We sell fireplace accessories and want a freestanding folding fireplace screen for homes with an open wood fire.
It keeps sparks off the floor while the fire burns, and it is on show all year.

1. Cover a fireplace opening up to 1,000 mm wide and 700 mm high, standing on a hearth that projects 300 mm.
2. Keep the middle 500 mm of the view free of any joint or gap between panels.
3. Leave at least 30 mm beneath for sweeping ash. Above that, stop embers of 3 mm and larger.
4. Keep at least half of the infill open, decoration included, so that heat and light come through.
5. Stand unaided, and lean 8 degrees in any direction without tipping.
6. Fold without tools or loose parts to fit a space 750 mm wide, 920 mm high and 50 mm thick.
7. Weigh no more than 13 kg. People will pick it up by whichever panel is nearest, so any panel must carry the rest. Panels must keep their set angle when it is carried leaning 8 degrees.
8. Held steady, take a 50 N hand push anywhere on the front without lasting damage.
9. Withstand soot and surface temperatures of 150 °C.
10. Look like aged, gilded ironwork in a geometric pattern, with real depth when seen from the side.
11. We need 2,000 a year. It sells in the upper middle of the market: looks come first, but cost still counts.
12. The maker is a decorative ironwork shop that works in batches on simple jigs. It has no money for large press tools, and its gilding is done by hand.

## Design

**What the hearth and the carton decide**

The screen must span more than 1,000 mm in use but fold within 750 mm. It has 300 mm of hearth to stand on and 50 mm of thickness when packed.

| Layout | Result |
|---|---|
| One flat panel on cross feet | Over 1,000 wide, so it can't be packed |
| Two equal leaves | The joint falls in the middle of the view |
| Three equal panels | One wing folds over the other: three 16 mm frames, an 8.8 mm hinge space and 1.5 mm for the outer wing's mesh and strips make 58 mm |
| Wide centre, two half-width wings | Wings fold side by side: two frames and one hinge space |

I take the last. The centre is 660 wide and each wing 328, so the folded tips stay more than 3 mm apart. Folded, the screen is 669 wide over the hinge barrels, 830 high and 16 + 8.8 + 16 = 41 thick.

**Standing on four feet**

Two legs stand under the centre panel and one under each wing's outer edge. The wings' inner stiles have no feet, so the hinges carry that side.

With the wings turned back 48 degrees, the screen is 1,130 wide and 261 deep. Its rear edges stand about 1,108 apart. The two 3.0 kg wings have their centres 126 mm behind the centre panel, which puts the whole centre of mass 6.0 × 126 / 11.1 = 68 mm back. The front feet reach 8 mm forward and the mass sits about 433 mm up: atan(76 / 433) = 10 degrees before it tips into the room. Wing angles from about 36 to 58 degrees meet both the lean and the hearth depth.

**Frames: light, but deep enough for the pattern**

The frames are 16 × 16 × 1.2 mm square steel tube. Solid bar of that size would put over 14 kg into the frames alone. Lifted at the middle of the centre top rail, the screen's 109 N gives at most 109 × 628 / 4 = 17 N m. On a section modulus of about 305 mm³ that is 56 MPa.

Visible corners are mitred. The bottom rails butt against the leg stiles, which run on 36 mm below them. The legs' soles are closed by welded caps, so 3 mm vents lead from each leg stile into the bottom rail and out underneath. Hot air escapes that way during welding.

**Depth from two layers of bar**

A single lattice, or a cut sheet, looks flat from the side. I use two like layers of 6 mm square bar, the rear one upside down and 40 mm higher. The shift doubles the diagonals.

Bars simply laid across each other would need 12 mm a layer, or 24 mm in a 16 mm frame. Halving them at each crossing keeps a layer 6 mm deep. The front layer is flush with the frame, the rear one lies behind it, and 4 mm remains before the mesh. That gap admits the card which shields the mesh during gilding.

The longest bar spans 628 mm between stiles. Treated as straight, alone and fixed at both ends, a 50 N push at its worst place gives 4/27 × 50 × 628 = 4.7 N m. That is 129 MPa in 6 mm bar and 223 MPa in 5 mm, too near the 235 MPa yield. A push on a halved crossing is shared by two bars: 2 × 25 × 146.5² × 481.5² / 628³ = 1.0 N m on 9 mm³ each, or 112 MPa. The bar's cranked shape adds twist, which its neighbours share, so a push test must confirm it.

The centre's pattern is the wing's pattern twice, joined in the middle, so all panels share the same uprights.

**Stopping embers, passing heat**

The mesh is bought flattened expanded steel, with 3 × 4 mm diamonds and 0.5 mm strands. Its openings pass a 1.9 mm ball at most and it is 63% open. The fretwork hides about a tenth of it, leaving 56% before paint. A coat of 0.05 mm narrows the openings to 1.8 mm and leaves (1.8 / 2.4)² × 0.9 = 51%.

The mesh laps 7.5 mm onto the back of the frame. Steel strips clamp it there, plug welded through it into the tube every 85 mm. A shallow lip on each strip closes over the cut strands.

**Hinges, and what holds their angle**

Plain loose pins would let the wings swing when the screen is lifted, and a stay would be one more thing to handle. I use welded barrels on coiled spring pins, which grip both bores.

- The axis lies 4.4 mm behind the frames. Folded, the backs are 8.8 mm apart, which leaves room for barrels that stand 8.6 mm off their frame.
- The hinges are 630 mm apart. The wing's knuckle is on top at the upper hinge and underneath at the lower, with 1 mm of end play, so a wing can neither drop nor lift off.
- Each pin fills the centre panel's 10 mm knuckle and enters the wing's by 8 mm at the upper hinge and 7 mm at the lower, of which the last 1.3 mm is tapered. It grips longer in the centre and so turns in the wing.
- I estimate the pins' pressure at 16 to 24 MPa. At the low end, with friction of 0.15, the drag is 0.15 × 16 × π × 5²/2 × (6.7 + 5.7) = 1.2 N m a wing. Carried by the centre panel and leaning 8 degrees, a wing pulls with at most 29.4 N × sin 8° × 0.165 m = 0.7 N m. Carried by a wing, the other two panels pull with up to 80 N × sin 8° × 0.50 m = 5.6 N m, which the pins can't hold. So before release each wing needs a captive stay after all, latched to the centre panel at the set angle. Its pivot, its latch and its place in the 5.8 mm between the folded panels' strips have still to be worked out.
- With the wings set at 48 degrees, the stiles stand 6.2 mm apart at each hinge line, which would let embers through. Guards of 1 mm strip, welded to the centre panel's stiles between and beyond the knuckles, close this to 1.6 mm. They bend 45 degrees round the axis, 3.4 to 4.4 mm from it: the pins go in inside them, and the wing's corner passes outside at 5.0 mm.

The hard case is a lift by one wing with everything opened flat. The other two panels weigh 80 N and pull 40.8 N m about the hinge line, or 65 N at each hinge. Acting 4.4 mm behind the tube, on only 10 mm of its 1.2 mm wall, these loads give 65 × 4.4 / 2.4 + 80 × 4.4 / 20 = 137 MPa (section moduli of 2.4 and 20 mm³).

**Pieces and how they are made**

| Piece | Material | Process | What it asks of the shape |
|---|---|---|---|
| Stiles, rails | S235 tube | Sawn; vents drilled | One stock size; square or 45 degree ends |
| Fret bars | S235 bar, 6 mm | Bent, then notches milled | One bend radius, 6 mm inside; notches 6.2 wide |
| Uprights | S235 bar, 6 mm | Sawn | Ends at 20 degrees on the bends, square at the rails |
| Foot caps | DC01, 1.5 mm | Blanked | A small, simple die |
| Knuckles | S235 round bar, 9 mm | Sawn; bored after welding | Each stile's pair reamed in line |
| Strips | S235, 1 mm | Punched and rolled from coil | One section and hole pitch, three lengths |
| Hinge guards | S235, 1 mm | Rolled from coil, cropped | One section, two lengths |
| Mesh | Expanded steel | Bought, sheared | Edges wholly under the strips |
| Hinge pins | Spring steel, ISO 8748 5 × 18 | Bought | Like 5 mm bores in both knuckles |

Bent, sawn and welded stock needs jigs rather than large dies. Each panel is sprayed dark all over with heat-resistant paint. Frame and fretwork are then leafed by hand.

**Order of assembly**

1. Weld each frame and cap its legs.
2. Lay in and weld the front layer, then the rear layer from behind.
3. Lay each wing beside its own centre panel and tack the knuckles against their partners, with a shim for the end play. Weld them, then bore each stile's pair. Stitch weld the guards to the centre panel's stiles. The three panels stay a set.
4. Stretch the mesh over the back, clamp the strips and plug weld.
5. Paint and gild each panel.
6. Bring the wings to the centre and squeeze in the greased pins, the lower ones first, with jaws rounded to fit inside the guards.

**Check against the brief**

| Need | Verdict |
|---|---|
| 1 Opening and hearth | Met: 1,108 between rear edges, 830 high, 261 deep |
| 2 Clear middle | Met: 628 between the centre stiles |
| 3 Sweeping gap | Met: 36 mm |
| 3 Embers of 3 mm | Met: 1.9 mm through the mesh, 1.6 mm beside the hinge guards and at most 2 mm at their ends |
| 4 Half open | 56% bare, 51% under 0.05 mm of paint: the coat has still to be specified, and the openings measured on a painted sample |
| 5 Lean of 8 degrees | 10 by calculation; to be tested, as the pins must hold the wings once their feet lift |
| 6 Folded size | Met: 669 × 830 × 41 |
| 7 Mass | Met: 11.1 kg (fretwork 5.1, frames 3.9, mesh and strips 2.0, guards 0.1) |
| 7 Lift by any panel | Met by calculation: about 137 MPa against 235 |
| 7 Angle kept | Carried by the centre panel: to be tested, 1.2 N m estimated against 0.7. Carried by a wing: **missed**, 1.2 against 5.6 |
| 8 Push of 50 N | To be tested |
| 9 Heat and soot | To be tested |
| 10 Looks | Met in form: two layers, gilded; finish to be judged on a sample |
| 11 Volume and price | Not shown: 2,000 screens take 48,000 fret bars and 64,000 notches a year; the hours for these, the welding and the gilding must be worked out, and the cost with them |
| 12 Maker's limits | Met: no large press tools |

I accept these trade-offs:

- Two layers of solid bar make up almost half the mass.
- Notches are milled bar by bar after bending, which costs labour.
- The welded mesh can't be changed without grinding out its plugs.
- The steel feet have no pads and may mark a soft hearth.
- The guards show from the front as a dark line down each hinge.

I can't accept panels that swing when the screen is carried by a wing. The model doesn't yet have the wings' captive stays.

Folded, the screen tips at under 3 degrees, so it must be held or laid down. That stays open: the buyer has still to say whether it will be stored upright. If so, and the space is open at the front, it needs something to hold it to the wall, which isn't drawn.

design.py (build123d, millimetres) builds the pieces and their assembly, and ends with product, the parts list, where each made piece names the folder of its shop programs. Its other words: bodies: what moves as one, the first standing still; joins: how the copies of a body hold; joints: a tree, each at 0 in the pose drawn; holds_by: the pair that keeps a setting, or hand, or load; flexible: thin and springy; stops: copies that meet at the end of a range; order: each copy with the way it comes from, and how far; show: about six seconds of the product at work; yearly: how many are made in a year; spec: the ratings, loads, sizes and flows of such a product.

FILE: design.py
"""Three-panel folding fireplace screen: welded tube frames, two layers of fretwork, spark mesh."""
from math import asin, atan2, cos, degrees, hypot, radians, sin, sqrt, tan

from build123d import *


# Frames
HEIGHT = 830
CENTRE_W = 660
WING_W = 328  # folded, the wings' tips pass each other
LEG = 36
TUBE = 16
TUBE_R = 2
WALL = 1.2
CAP_T = 1.5  # cap under each leg, dressed flush
VENT_D = 3  # lets the hot air out while welding: from each leg stile into the bottom rail
WING_ANGLE = 48  # turned back from flat

# Fretwork: two like layers of square bar, the rear one upside down
BAR = 6
BEND_R = 9  # centre line
CROSS_W = 178
CROSS_H = 208
MIDDLE_W = 157  # between the centre panel's inner uprights
SHIFT = 40  # of the rear layer above the front one
NOTCH_W = 6.2  # halving joint at each crossing
SEAT_ANGLE = 20  # an upright's end lies on the outside of a bend, under its weld

# Flattened expanded mesh and its retaining strips
DIAMOND_W = 3
DIAMOND_H = 4
STRAND = 0.5
MESH_T = 0.5
MESH_LAP = 7.5  # on the back of the frame
STRIP_W = 10  # from the edge of the opening, clear of the knuckles' welds
STRIP_T = 1
STRIP_FLAT = 8  # lies on the mesh; the rest is a lip that closes over the cut strands and bears on the tube
LIP_ANGLE = 15
LIP_R = 1
PLUG_D = 4  # holes in the strips, for plug welds through the mesh into the tube
PLUG_PITCH = 85  # the same in all strips

# Hinges: two welded barrels on a coiled spring pin, which is tight in both and so keeps the wing's angle when the centre panel is lifted
HINGE_INSET = 82  # from the top and bottom of the frame
GAP = 1.5  # between the stiles, opened flat
SETBACK = 4.4  # of the axis behind the frames
KNUCKLE_H = 10
KNUCKLE_D = 9
KNUCKLE_SHIFT = 0.6  # off the axis toward its own panel: it lies on its own stile and passes the other by 0.5
END_PLAY = 1  # between the lower hinge's knuckles; the upper hinge bears the wing
BORE = 5  # for an ISO 8748 pin; each stile's pair is drilled and reamed in line after welding
PIN_L = 18  # flush with the centre panel's knuckle: it grips longer there, and turns in the wing's
PIN_FREE_D = 5.25
PIN_STRIP = 0.56
PIN_WRAP = 345  # of the outer coil, up to its seam
PIN_LEAD = 1.3  # swaged ends
PIN_TIP_D = 4.85

# Hinge guards: bent strips on the centre panel's stiles, which close the slits to embers
GUARD_T = 1
GUARD_FLAT = 5.5  # from the axis back over the stile, clear of the side strip
GUARD_BEND = 45  # about the axis, between the pin's path and the wing's corner

FRAME_H = HEIGHT - LEG
OPENING_H = FRAME_H - 2 * TUBE
CENTRE_OPENING = CENTRE_W - 2 * TUBE
WING_OPENING = WING_W - 2 * TUBE
CENTRE_STILE_X = (CENTRE_W - TUBE) / 2
WING_STILE_X = (WING_W - TUBE) / 2
RAIL_Y = (FRAME_H - TUBE) / 2
SLOPE = degrees(atan2(CROSS_H, CROSS_W))
CROSS_X = (MIDDLE_W + CROSS_W) / 2
CROSS_Y = (OPENING_H - BAR - SHIFT - CROSS_H) / 2
TANGENT = BEND_R * tan(radians(SLOPE / 2))  # from a corner to the start of its bend
SEAT = (BEND_R + BAR / 2 - TANGENT * sin(radians(SEAT_ANGLE))) / cos(radians(SEAT_ANGLE)) - BEND_R  # from a corner to its upright
LONG_UPRIGHT = 2 * (CROSS_Y - SEAT) - CROSS_H
SHORT_UPRIGHT = SHIFT + BAR / 2 - SEAT
SHORT_TOP = (OPENING_H + SHIFT) / 2
MESH_Z = -(TUBE + MESH_T) / 2
STRIP_Z = MESH_Z - MESH_T / 2
SIDE_STRIP = OPENING_H + 2 * STRIP_W
STRIP_Y = (OPENING_H + STRIP_FLAT) / 2
AXIS_X = (CENTRE_W + GAP) / 2
AXIS_Y = TUBE / 2 + SETBACK
WING_REACH = (WING_W + GAP) / 2  # from the axis to the middle of a wing
HINGE_Y = FRAME_H / 2 - HINGE_INSET
LONG_GUARD = 2 * (HINGE_Y - KNUCKLE_H - END_PLAY)  # between the centre panel's knuckles
SHORT_GUARD = HINGE_INSET - KNUCKLE_H - 2 * END_PLAY  # from the wing's knuckle to the end of the frame
KNUCKLE_AT = (-KNUCKLE_SHIFT, sqrt((KNUCKLE_D / 2 + TUBE_R) ** 2 - (GAP / 2 + TUBE_R - KNUCKLE_SHIFT) ** 2) - SETBACK - TUBE_R)  # on the stile's corner

# Each tube and upright: length along its axis, and the mitres at its start and end; the seams are dressed flush
CUTS = {
    "leg_stile": (HEIGHT - CAP_T - TUBE / 2, 0, 45),
    "hinge_stile": (FRAME_H - TUBE, -45, 45),
    "centre_top_rail": (CENTRE_W - TUBE, -45, 45),
    "centre_bottom_rail": (CENTRE_OPENING, 0, 0),
    "wing_top_rail": (WING_W - TUBE, -45, 45),
    "wing_bottom_rail": (WING_OPENING + TUBE / 2, 0, 45),
    "long_upright": (LONG_UPRIGHT, -SEAT_ANGLE, SEAT_ANGLE),
    "short_upright": (SHORT_UPRIGHT, 0, SEAT_ANGLE),
}
# Each vent: its place along the tube, and the wall that it is in (-y or +y)
VENTS = {"leg_stile": (LEG + TUBE / 2 - CAP_T, -1), "centre_bottom_rail": (CENTRE_OPENING / 2, -1), "wing_bottom_rail": (WING_OPENING / 2, 1)}

# Each fret bar runs in one piece from stile to stile: its corners, and the place and slant of each halving notch
RISE = CROSS_H / 2
WING_PATH = [(-WING_OPENING / 2, RISE), (-CROSS_W / 2, RISE), (CROSS_W / 2, -RISE), (WING_OPENING / 2, -RISE)]
WING_NOTCHES = [(0, SLOPE)]
CENTRE_PATH = [(-CENTRE_OPENING / 2, RISE), (-MIDDLE_W / 2 - CROSS_W, RISE), (-MIDDLE_W / 2, -RISE)]
CENTRE_PATH += [(-x, y) for x, y in reversed(CENTRE_PATH)]
CENTRE_NOTCHES = [(-CROSS_X, SLOPE), (CROSS_X, -SLOPE)]


def sawn(section, length, start, end):
    """A length of stock along x from 0, mitred so that its long side is +y."""
    with BuildPart() as piece:
        with BuildSketch(Plane.YZ.offset(-TUBE)):
            add(section)
        extrude(amount=length + 2 * TUBE)
        split(bisect_by=Plane.YZ.rotated((0, 0, -start)), keep=Keep.TOP)
        split(bisect_by=Plane(Pos(length, 0) * Plane.YZ.rotated((0, 0, -end)).location), keep=Keep.BOTTOM)
    return piece.part


def tube(cut):
    with BuildSketch() as section:
        RectangleRounded(TUBE, TUBE, TUBE_R)
        offset(amount=-WALL, mode=Mode.SUBTRACT)
    return sawn(section.sketch, *CUTS[cut])


def vented(cut):
    x, side = VENTS[cut]
    with BuildPart() as piece:
        add(tube(cut))
        with Locations(Plane((x, side * TUBE / 2, 0), z_dir=(0, side, 0))):
            Hole(VENT_D / 2, depth=TUBE / 4)
    return piece.part


def make_leg_stile():
    return vented("leg_stile")


def make_hinge_stile():
    return tube("hinge_stile")


def make_centre_top_rail():
    return tube("centre_top_rail")


def make_centre_bottom_rail():
    return vented("centre_bottom_rail")


def make_wing_top_rail():
    return tube("wing_top_rail")


def make_wing_bottom_rail():
    return vented("wing_bottom_rail")


def make_foot_cap():
    with BuildPart() as cap:
        with BuildSketch():
            RectangleRounded(TUBE, TUBE, TUBE_R)
        extrude(amount=CAP_T)
    return cap.part


def fret_bar(path, notches):
    """Square bar, bent and halved from +z at each crossing; turned over, it is its own partner."""
    with BuildPart() as bar:
        with BuildLine():
            FilletPolyline(path, radius=BEND_R)
        with BuildSketch(Plane(origin=path[0], x_dir=(0, 1, 0), z_dir=(1, 0, 0))):
            Rectangle(BAR, BAR)
        sweep()
        with BuildSketch(), Locations([Pos(x, 0) * Rot(Z=slant) for x, slant in notches]):
            Rectangle(2 * BAR, NOTCH_W)
        extrude(amount=BAR / 2, mode=Mode.SUBTRACT)
    return bar.part


def make_centre_fret_bar():
    return fret_bar(CENTRE_PATH, CENTRE_NOTCHES)


def make_wing_fret_bar():
    return fret_bar(WING_PATH, WING_NOTCHES)


def make_long_upright():
    return sawn(Rectangle(BAR, BAR), *CUTS["long_upright"])


def make_short_upright():
    return sawn(Rectangle(BAR, BAR), *CUTS["short_upright"])


def plug_holes(length):
    pitches = length // PLUG_PITCH
    return [(PLUG_PITCH * (i - pitches / 2), 0) for i in range(pitches + 1)]


def strip(length):
    """Its face lies on the mesh at z = 0; its lip, at +y, rises past the mesh's edge to the tube."""
    edge = STRIP_FLAT / 2
    with BuildPart() as retainer:
        with BuildSketch(Plane.YZ):
            with BuildLine():
                FilletPolyline((-edge, 0), (edge, 0), (edge + MESH_T / tan(radians(LIP_ANGLE)), MESH_T), radius=LIP_R)
                offset(amount=STRIP_T, side=Side.RIGHT)
            make_face()
        extrude(amount=length / 2, both=True)
        with Locations(plug_holes(length)):
            Hole(PLUG_D / 2)
    return retainer.part


def make_side_strip():
    return strip(SIDE_STRIP)


def make_centre_strip():
    return strip(CENTRE_OPENING)


def make_wing_strip():
    return strip(WING_OPENING)


def make_knuckle():
    """A barrel of round bar about the pin's axis; its stile lies toward -x and -y."""
    with BuildPart() as knuckle:
        with Locations(KNUCKLE_AT):
            Cylinder(KNUCKLE_D / 2, KNUCKLE_H)
        Hole(BORE / 2)
    return knuckle.part


def guard(length):
    """A bent strip about the pin's axis, placed like a knuckle: it lies on its stile and reaches round the pin's path."""
    inner = SETBACK - GUARD_T
    with BuildPart() as closure:
        with BuildSketch():
            with BuildLine():
                Polyline((0, -inner), (-GUARD_FLAT, -inner), (-GUARD_FLAT, -SETBACK), (0, -SETBACK))
                inside = CenterArc((0, 0), inner, -90, GUARD_BEND)
                outside = CenterArc((0, 0), SETBACK, -90, GUARD_BEND)
                Line(inside @ 1, outside @ 1)
            make_face()
        extrude(amount=length / 2, both=True)
    return closure.part


def make_long_guard():
    return guard(LONG_GUARD)


def make_short_guard():
    return guard(SHORT_GUARD)


def mesh(opening):
    """Bought expanded mesh, sheared to size."""
    depth = 0.45 * MESH_T
    w, h = opening + 2 * MESH_LAP, OPENING_H + 2 * MESH_LAP
    lean = atan2(DIAMOND_H, DIAMOND_W)
    slot = Rectangle(2 * h, DIAMOND_W * sin(lean) - STRAND, rotation=degrees(lean))
    field = Rectangle(w - 4 * STRAND, h - 4 * STRAND)
    count = int(w / DIAMOND_W + h / DIAMOND_H) - 3
    course = Face(Rectangle(w, h).wire(), [(at * slot & field).wire() for at in GridLocations(DIAMOND_W, 0, count, 1)])
    with BuildPart() as sheet:
        with BuildSketch():
            Rectangle(w, h)
            offset(amount=-STRAND, mode=Mode.SUBTRACT)
        extrude(amount=MESH_T / 2 - depth, both=True)
        for turn in (0, 180):
            extrude(Rot(Y=turn) * Pos(Z=MESH_T / 2) * course, amount=-depth, clean=False)
    return sheet.part


def make_centre_mesh():
    return mesh(CENTRE_OPENING)


def make_wing_mesh():
    return mesh(WING_OPENING)


def make_hinge_pin():
    """Heavy coiled spring pin ISO 8748, from z = 0 down."""
    outer, tip = PIN_FREE_D / 2, PIN_TIP_D / 2
    inner = outer - PIN_STRIP
    with BuildPart() as pin:
        with BuildSketch(Plane.XZ):
            Polygon((inner, 0), (inner, -PIN_L), (tip, -PIN_L), (outer, PIN_LEAD - PIN_L), (outer, -PIN_LEAD), (tip, 0), align=None)
        revolve(axis=Axis.Z, revolution_arc=PIN_WRAP)
    return pin.part


# A panel's own axes: x to the right, y up, z to the front, from the middle of its frame
SIDES = (-1, 1)
CENTRE = Pos(0, 0, LEG + FRAME_H / 2) * Rot(X=90)
WINGS = [Pos(s * AXIS_X, AXIS_Y) * Rot(Z=s * WING_ANGLE) * Pos(s * WING_REACH, -AXIS_Y) * CENTRE for s in SIDES]
HALVES = [CENTRE * Pos(s * CROSS_X, 0) for s in SIDES]  # each repeats a wing's pattern
HANDS = [Rot(), Rot(Y=180)]  # as drawn for the left, and turned about for the right
WING_FRAMES = [wing * hand for wing, hand in zip(WINGS, HANDS)]
LAYERS = [Pos(0, -SHIFT / 2, (TUBE - BAR) / 2), Pos(0, SHIFT / 2, (TUBE - 3 * BAR) / 2) * Rot(X=180)]
FEET = [CENTRE * hand * Pos(-CENTRE_STILE_X, -FRAME_H / 2 - LEG) for hand in HANDS]
FEET += [frame * Pos(-WING_STILE_X, -FRAME_H / 2 - LEG) for frame in WING_FRAMES]
HINGES = [CENTRE * Pos(s * AXIS_X, up * HINGE_Y, -AXIS_Y) * Rot(X=90 * up) for s in SIDES for up in (1, -1)]  # z toward mid-height


def crossings(panel):
    """Eight fret bars: in each layer a halved pair above and one below."""
    return [panel * layer * Pos(0, y) * Rot(X=turn) for layer in LAYERS for y in (CROSS_Y, -CROSS_Y) for turn in (0, 180)]


def uprights(pattern, x, y):
    """In each layer, two uprights that reach down from y, at -x and x."""
    return [pattern * layer * hand * Pos(-x, y) * Rot(Z=-90) for layer in LAYERS for hand in HANDS]


def knuckles(frame, x, y, play=0):
    """The upper and the lower knuckle (or guard) of a stile, on the hinge axis at x."""
    return [frame * Pos(x, height, -AXIS_Y) * Rot(Z=0 if x > 0 else 180) * Rot(X=-90) for height in (y, -y - play)]


if __name__ == "__main__":
    leg_stile, hinge_stile, foot_cap = make_leg_stile(), make_hinge_stile(), make_foot_cap()
    wing_top_rail, wing_bottom_rail = make_wing_top_rail(), make_wing_bottom_rail()
    centre_fret_bar, wing_fret_bar = make_centre_fret_bar(), make_wing_fret_bar()
    long_upright, short_upright = make_long_upright(), make_short_upright()
    side_strip, centre_strip, wing_strip = make_side_strip(), make_centre_strip(), make_wing_strip()
    wing_mesh, knuckle, hinge_pin = make_wing_mesh(), make_knuckle(), make_hinge_pin()
    long_guard, short_guard = make_long_guard(), make_short_guard()
    assembly = Compound(children=[
        *[foot * Pos(0, CAP_T) * Rot(Z=90) * leg_stile for foot in FEET],  # Leg stile
        *[foot * Rot(X=-90) * foot_cap for foot in FEET],  # Foot cap
        CENTRE * Pos(-CENTRE_STILE_X, RAIL_Y) * make_centre_top_rail(),  # Centre top rail-1
        CENTRE * Pos(-CENTRE_OPENING / 2, -RAIL_Y) * make_centre_bottom_rail(),  # Centre bottom rail-1
        *[frame * Pos(WING_STILE_X, RAIL_Y) * Rot(Z=-90) * hinge_stile for frame in WING_FRAMES],  # Hinge stile
        *[frame * Pos(-WING_STILE_X, RAIL_Y) * wing_top_rail for frame in WING_FRAMES],  # Wing top rail
        *[frame * Pos(-WING_OPENING / 2, -RAIL_Y) * Rot(X=180) * wing_bottom_rail for frame in WING_FRAMES],  # Wing bottom rail
        *[at * centre_fret_bar for at in crossings(CENTRE)],  # Centre fret bar
        *[at * wing_fret_bar for wing in WINGS for at in crossings(wing)],  # Wing fret bar
        *[at * long_upright for pattern in HALVES + WINGS for at in uprights(pattern, CROSS_W / 2, LONG_UPRIGHT / 2)],  # Long upright
        *[at * short_upright for at in uprights(CENTRE, CROSS_X + CROSS_W / 2, SHORT_TOP)],  # Short upright
        *[at * short_upright for wing in WINGS for at in uprights(wing, CROSS_W / 2, SHORT_TOP)],  # Short upright
        CENTRE * Pos(0, 0, MESH_Z) * make_centre_mesh(),  # Centre mesh-1
        *[wing * Pos(0, 0, MESH_Z) * wing_mesh for wing in WINGS],  # Wing mesh
        *[CENTRE * Pos(s * (CENTRE_OPENING + STRIP_FLAT) / 2, 0, STRIP_Z) * Rot(Z=-90 * s) * side_strip for s in SIDES],  # Side strip
        *[wing * Pos(s * (WING_OPENING + STRIP_FLAT) / 2, 0, STRIP_Z) * Rot(Z=-90 * s) * side_strip for wing in WINGS for s in SIDES],  # Side strip
        *[CENTRE * Rot(Z=turn) * Pos(0, STRIP_Y, STRIP_Z) * centre_strip for turn in (0, 180)],  # Centre strip
        *[wing * Rot(Z=turn) * Pos(0, STRIP_Y, STRIP_Z) * wing_strip for wing in WINGS for turn in (0, 180)],  # Wing strip
        *[at * knuckle for s in SIDES for at in knuckles(CENTRE, s * AXIS_X, HINGE_Y - KNUCKLE_H / 2)],  # Knuckle
        *[at * knuckle for s, wing in zip(SIDES, WINGS) for at in knuckles(wing, -s * WING_REACH, HINGE_Y + KNUCKLE_H / 2, END_PLAY)],  # Knuckle
        *[knuckles(CENTRE, s * AXIS_X, 0)[0] * long_guard for s in SIDES],  # Long guard
        *[at * short_guard for s in SIDES for at in knuckles(CENTRE, s * AXIS_X, (FRAME_H - SHORT_GUARD) / 2)],  # Short guard
        *[hinge * Pos(0, 0, KNUCKLE_H) * hinge_pin for hinge in HINGES],  # Hinge pin
    ])


def copies(piece, first, count):
    return [f"{piece}-{first + i}" for i in range(count)]


def panel_work(panel, stiles, rails, caps, bars, longs, shorts, hinges, screen, sides, ends):
    """The welds of one panel (TIG, dressed flush), and its steps in the jig."""
    front, right = Plane(panel).z_dir, Plane(panel).x_dir
    welds = [(stile, rail) for stile in stiles for rail in rails] + list(caps.items())
    welds += [(bar, stile) for bar in bars for stile in stiles]
    welds += zip(bars[::2], bars[1::2])  # the crossings
    steps = [{"put": stiles}, {"put": rails, "from": front, "travel": 30}, {"put": list(caps), "from": (0, 0, -1), "travel": 10}]
    for layer, way in enumerate((front, -front)):
        a, b, c, d = bars[4 * layer:4 * layer + 4]  # the upper pair, then the lower one; in the rear layer the other way round
        posts = [post for i, post in enumerate(longs) if i // 2 % 2 == layer]  # from left to right
        stubs = shorts[2 * layer:2 * layer + 2]
        welds += [(post, bar) for post, pair in zip(posts, ((b, c), (a, d), (a, d), (b, c))) for bar in pair]
        welds += [(stubs[0], a), (stubs[1], a if panel is CENTRE else b)] + [(stub, rails[layer]) for stub in stubs]
        welds += [(c, rails[1 - layer]), (d, rails[1 - layer])]
        steps += [{"put": batch, "from": way, "travel": 30} for batch in ([a, c], [b, d], posts, stubs)]
    welds += [(longs[i], longs[i + 2]) for i in range(len(longs)) if i % 4 < 2]  # the two layers, back to back
    # A wing's knuckles are tacked against its own centre panel's, with a shim for the end play, and the panels stay a set.
    # The groove between each barrel and its stile's back is then welded full.
    # Once the knuckles are bored, the guards are stitched along the stile's rounded corner.
    for stile, side, batch in hinges:
        welds += [(piece, stile) for piece in batch]
        steps += [{"put": batch, "from": side * right, "travel": 20}]
    # Each strip is clamped down on the stretched mesh, over weld-through primer; its plug welds fuse strip, mesh and tube
    welds += [*zip(sides, stiles), *zip(ends, rails)] + [(screen, piece) for piece in stiles + rails + sides + ends]
    steps += [{"put": batch, "from": -front, "travel": 20} for batch in ([screen], sides, ends)]
    return [[*pair, "weld"] for pair in welds], steps


def wing_work(n):
    leg, stile = f"Leg stile-{n + 2}", f"Hinge stile-{n}"
    stiles = [leg, stile] if n == 1 else [stile, leg]  # from left to right
    return panel_work(
        WINGS[n - 1], stiles=stiles, rails=[f"Wing top rail-{n}", f"Wing bottom rail-{n}"], caps={f"Foot cap-{n + 2}": leg},
        bars=copies("Wing fret bar", 8 * n - 7, 8), longs=copies("Long upright", 4 * n + 5, 4), shorts=copies("Short upright", 4 * n + 1, 4),
        hinges=[(stile, -SIDES[n - 1], copies("Knuckle", 2 * n + 3, 2))],
        screen=f"Wing mesh-{n}", sides=copies("Side strip", 2 * n + 1, 2), ends=copies("Wing strip", 2 * n - 1, 2))


CENTRE_WELDS, CENTRE_STEPS = panel_work(
    CENTRE, stiles=copies("Leg stile", 1, 2), rails=["Centre top rail-1", "Centre bottom rail-1"],
    caps={"Foot cap-1": "Leg stile-1", "Foot cap-2": "Leg stile-2"},
    bars=copies("Centre fret bar", 1, 8), longs=copies("Long upright", 1, 8), shorts=copies("Short upright", 1, 4),
    hinges=[("Leg stile-1", -1, copies("Knuckle", 1, 2)), ("Leg stile-2", 1, copies("Knuckle", 3, 2)),
            ("Leg stile-1", -1, ["Long guard-1", *copies("Short guard", 1, 2)]),
            ("Leg stile-2", 1, ["Long guard-2", *copies("Short guard", 3, 2)])],
    screen="Centre mesh-1", sides=copies("Side strip", 1, 2), ends=copies("Centre strip", 1, 2))
LEFT_WELDS, LEFT_STEPS = wing_work(1)
RIGHT_WELDS, RIGHT_STEPS = wing_work(2)

# Beyond flat, a wing stops when the rounded front corners of the two stiles meet
CORNER = (GAP / 2 + TUBE_R, AXIS_Y + TUBE / 2 - TUBE_R)
PAST_FLAT = 2 * degrees(atan2(*CORNER) - asin(TUBE_R / hypot(*CORNER)))
# Folded, it stops when its strips lie on those of the centre panel, at its tip
PAST_FOLD = 2 * degrees(atan2(SETBACK - MESH_T - STRIP_T, WING_REACH + WING_OPENING / 2 + STRIP_FLAT))
SWING = [round(-WING_ANGLE - PAST_FLAT, 2), round(180 - WING_ANGLE + PAST_FOLD, 2)]

# Each welded panel is sprayed dark all over, mesh and all. Size is then brushed on frame and fretwork, and leaf laid on it by hand.
DARK = "#555557 paint"
GOLD = "#b8975a paint"

MADE = [("mild steel S235", GOLD, ["Leg stile", "Hinge stile", "Centre top rail", "Centre bottom rail", "Wing top rail", "Wing bottom rail",
                                   "Centre fret bar", "Wing fret bar", "Long upright", "Short upright", "Knuckle"]),
        ("mild steel S235", DARK, ["Side strip", "Centre strip", "Wing strip", "Long guard", "Short guard"]),
        ("steel DC01", GOLD, ["Foot cap"])]
EXPANDED = f"flattened expanded steel mesh {DIAMOND_W} x {DIAMOND_H}, strand {STRAND} x {MESH_T}"
MESH = {"material": "mild steel S235", "finish": DARK}

product = {
    "name": "Three-panel folding fireplace screen",
    "yearly": 2000,
    "pieces": {
        **{name: {"folder": name.lower().replace(" ", "_"), "material": steel, "finish": finish} for steel, finish, names in MADE for name in names},
        "Centre mesh": {**MESH, "bought": f"{EXPANDED}, {CENTRE_OPENING + 2 * MESH_LAP:g} wide"},
        "Wing mesh": {**MESH, "bought": f"{EXPANDED}, {WING_OPENING + 2 * MESH_LAP:g} wide"},
        "Hinge pin": {"bought": f"coiled spring pin ISO 8748 {BORE}x{PIN_L}", "material": "spring steel", "finish": "blackened steel", "flexible": True},
    },
    "bodies": {name: [copy for step in steps for copy in step["put"]]
               for name, steps in (("centre", CENTRE_STEPS), ("left wing", LEFT_STEPS), ("right wing", RIGHT_STEPS))},
    "joins": CENTRE_WELDS + LEFT_WELDS + RIGHT_WELDS + [[f"Hinge pin-{n}", f"Knuckle-{n}", "press"] for n in range(1, 5)],
    # Near flat or folded the screen doesn't stand, and is held by hand.
    # A wing's two greased pins drag with 1.2 to 1.7 N m, about 4 N at its tip, so it keeps its angle when the centre panel is lifted
    "joints": [
        {"name": "left fold", "type": "hinge", "on": "centre", "moves": "left wing", "at": [-AXIS_X, AXIS_Y, LEG], "axis": [0, 0, -1],
         "range": SWING, "holds_by": ["Hinge pin-1", "Knuckle-5"]},
        {"name": "right fold", "type": "hinge", "on": "centre", "moves": "right wing", "at": [AXIS_X, AXIS_Y, LEG], "axis": [0, 0, 1],
         "range": SWING, "holds_by": ["Hinge pin-3", "Knuckle-7"]},
    ],
    "stops": [
        {"joint": "left fold", "at": SWING[0], "between": ["Hinge stile-1", "Leg stile-1"]},
        {"joint": "left fold", "at": SWING[1], "between": ["Wing strip-1", "Centre strip-1"]},
        {"joint": "right fold", "at": SWING[0], "between": ["Hinge stile-2", "Leg stile-2"]},
        {"joint": "right fold", "at": SWING[1], "between": ["Wing strip-3", "Centre strip-1"]},
    ],
    "order": [
        {"group": "centre panel", "steps": CENTRE_STEPS},
        {"group": "left panel", "steps": LEFT_STEPS},
        {"group": "right panel", "steps": RIGHT_STEPS},
        {"put": ["@centre panel"]},  # each panel is painted and gilded before it is hung
        {"put": ["@left panel"], "from": -Plane(WINGS[0]).x_dir, "travel": 40},
        {"put": ["@right panel"], "from": Plane(WINGS[1]).x_dir, "travel": 40},
        {"put": ["Hinge pin-2", "Hinge pin-4"], "from": [0, 0, 1], "travel": 30},  # squeezed in flush by flat jaws, rounded to fit inside the guards, from behind the screen
        {"put": ["Hinge pin-1", "Hinge pin-3"], "from": [0, 0, -1], "travel": 30},
    ],
    "spec": {"size": [1130, 261, HEIGHT]},
    "show": [
        {"move": {"left fold": -25, "right fold": -25}, "seconds": 1},
        {"move": {"left fold": SWING[1]}, "seconds": 1.5},
        {"move": {"right fold": SWING[1]}, "seconds": 1.5},
        {"move": {"left fold": 0, "right fold": 0}, "seconds": 2},
    ],
}
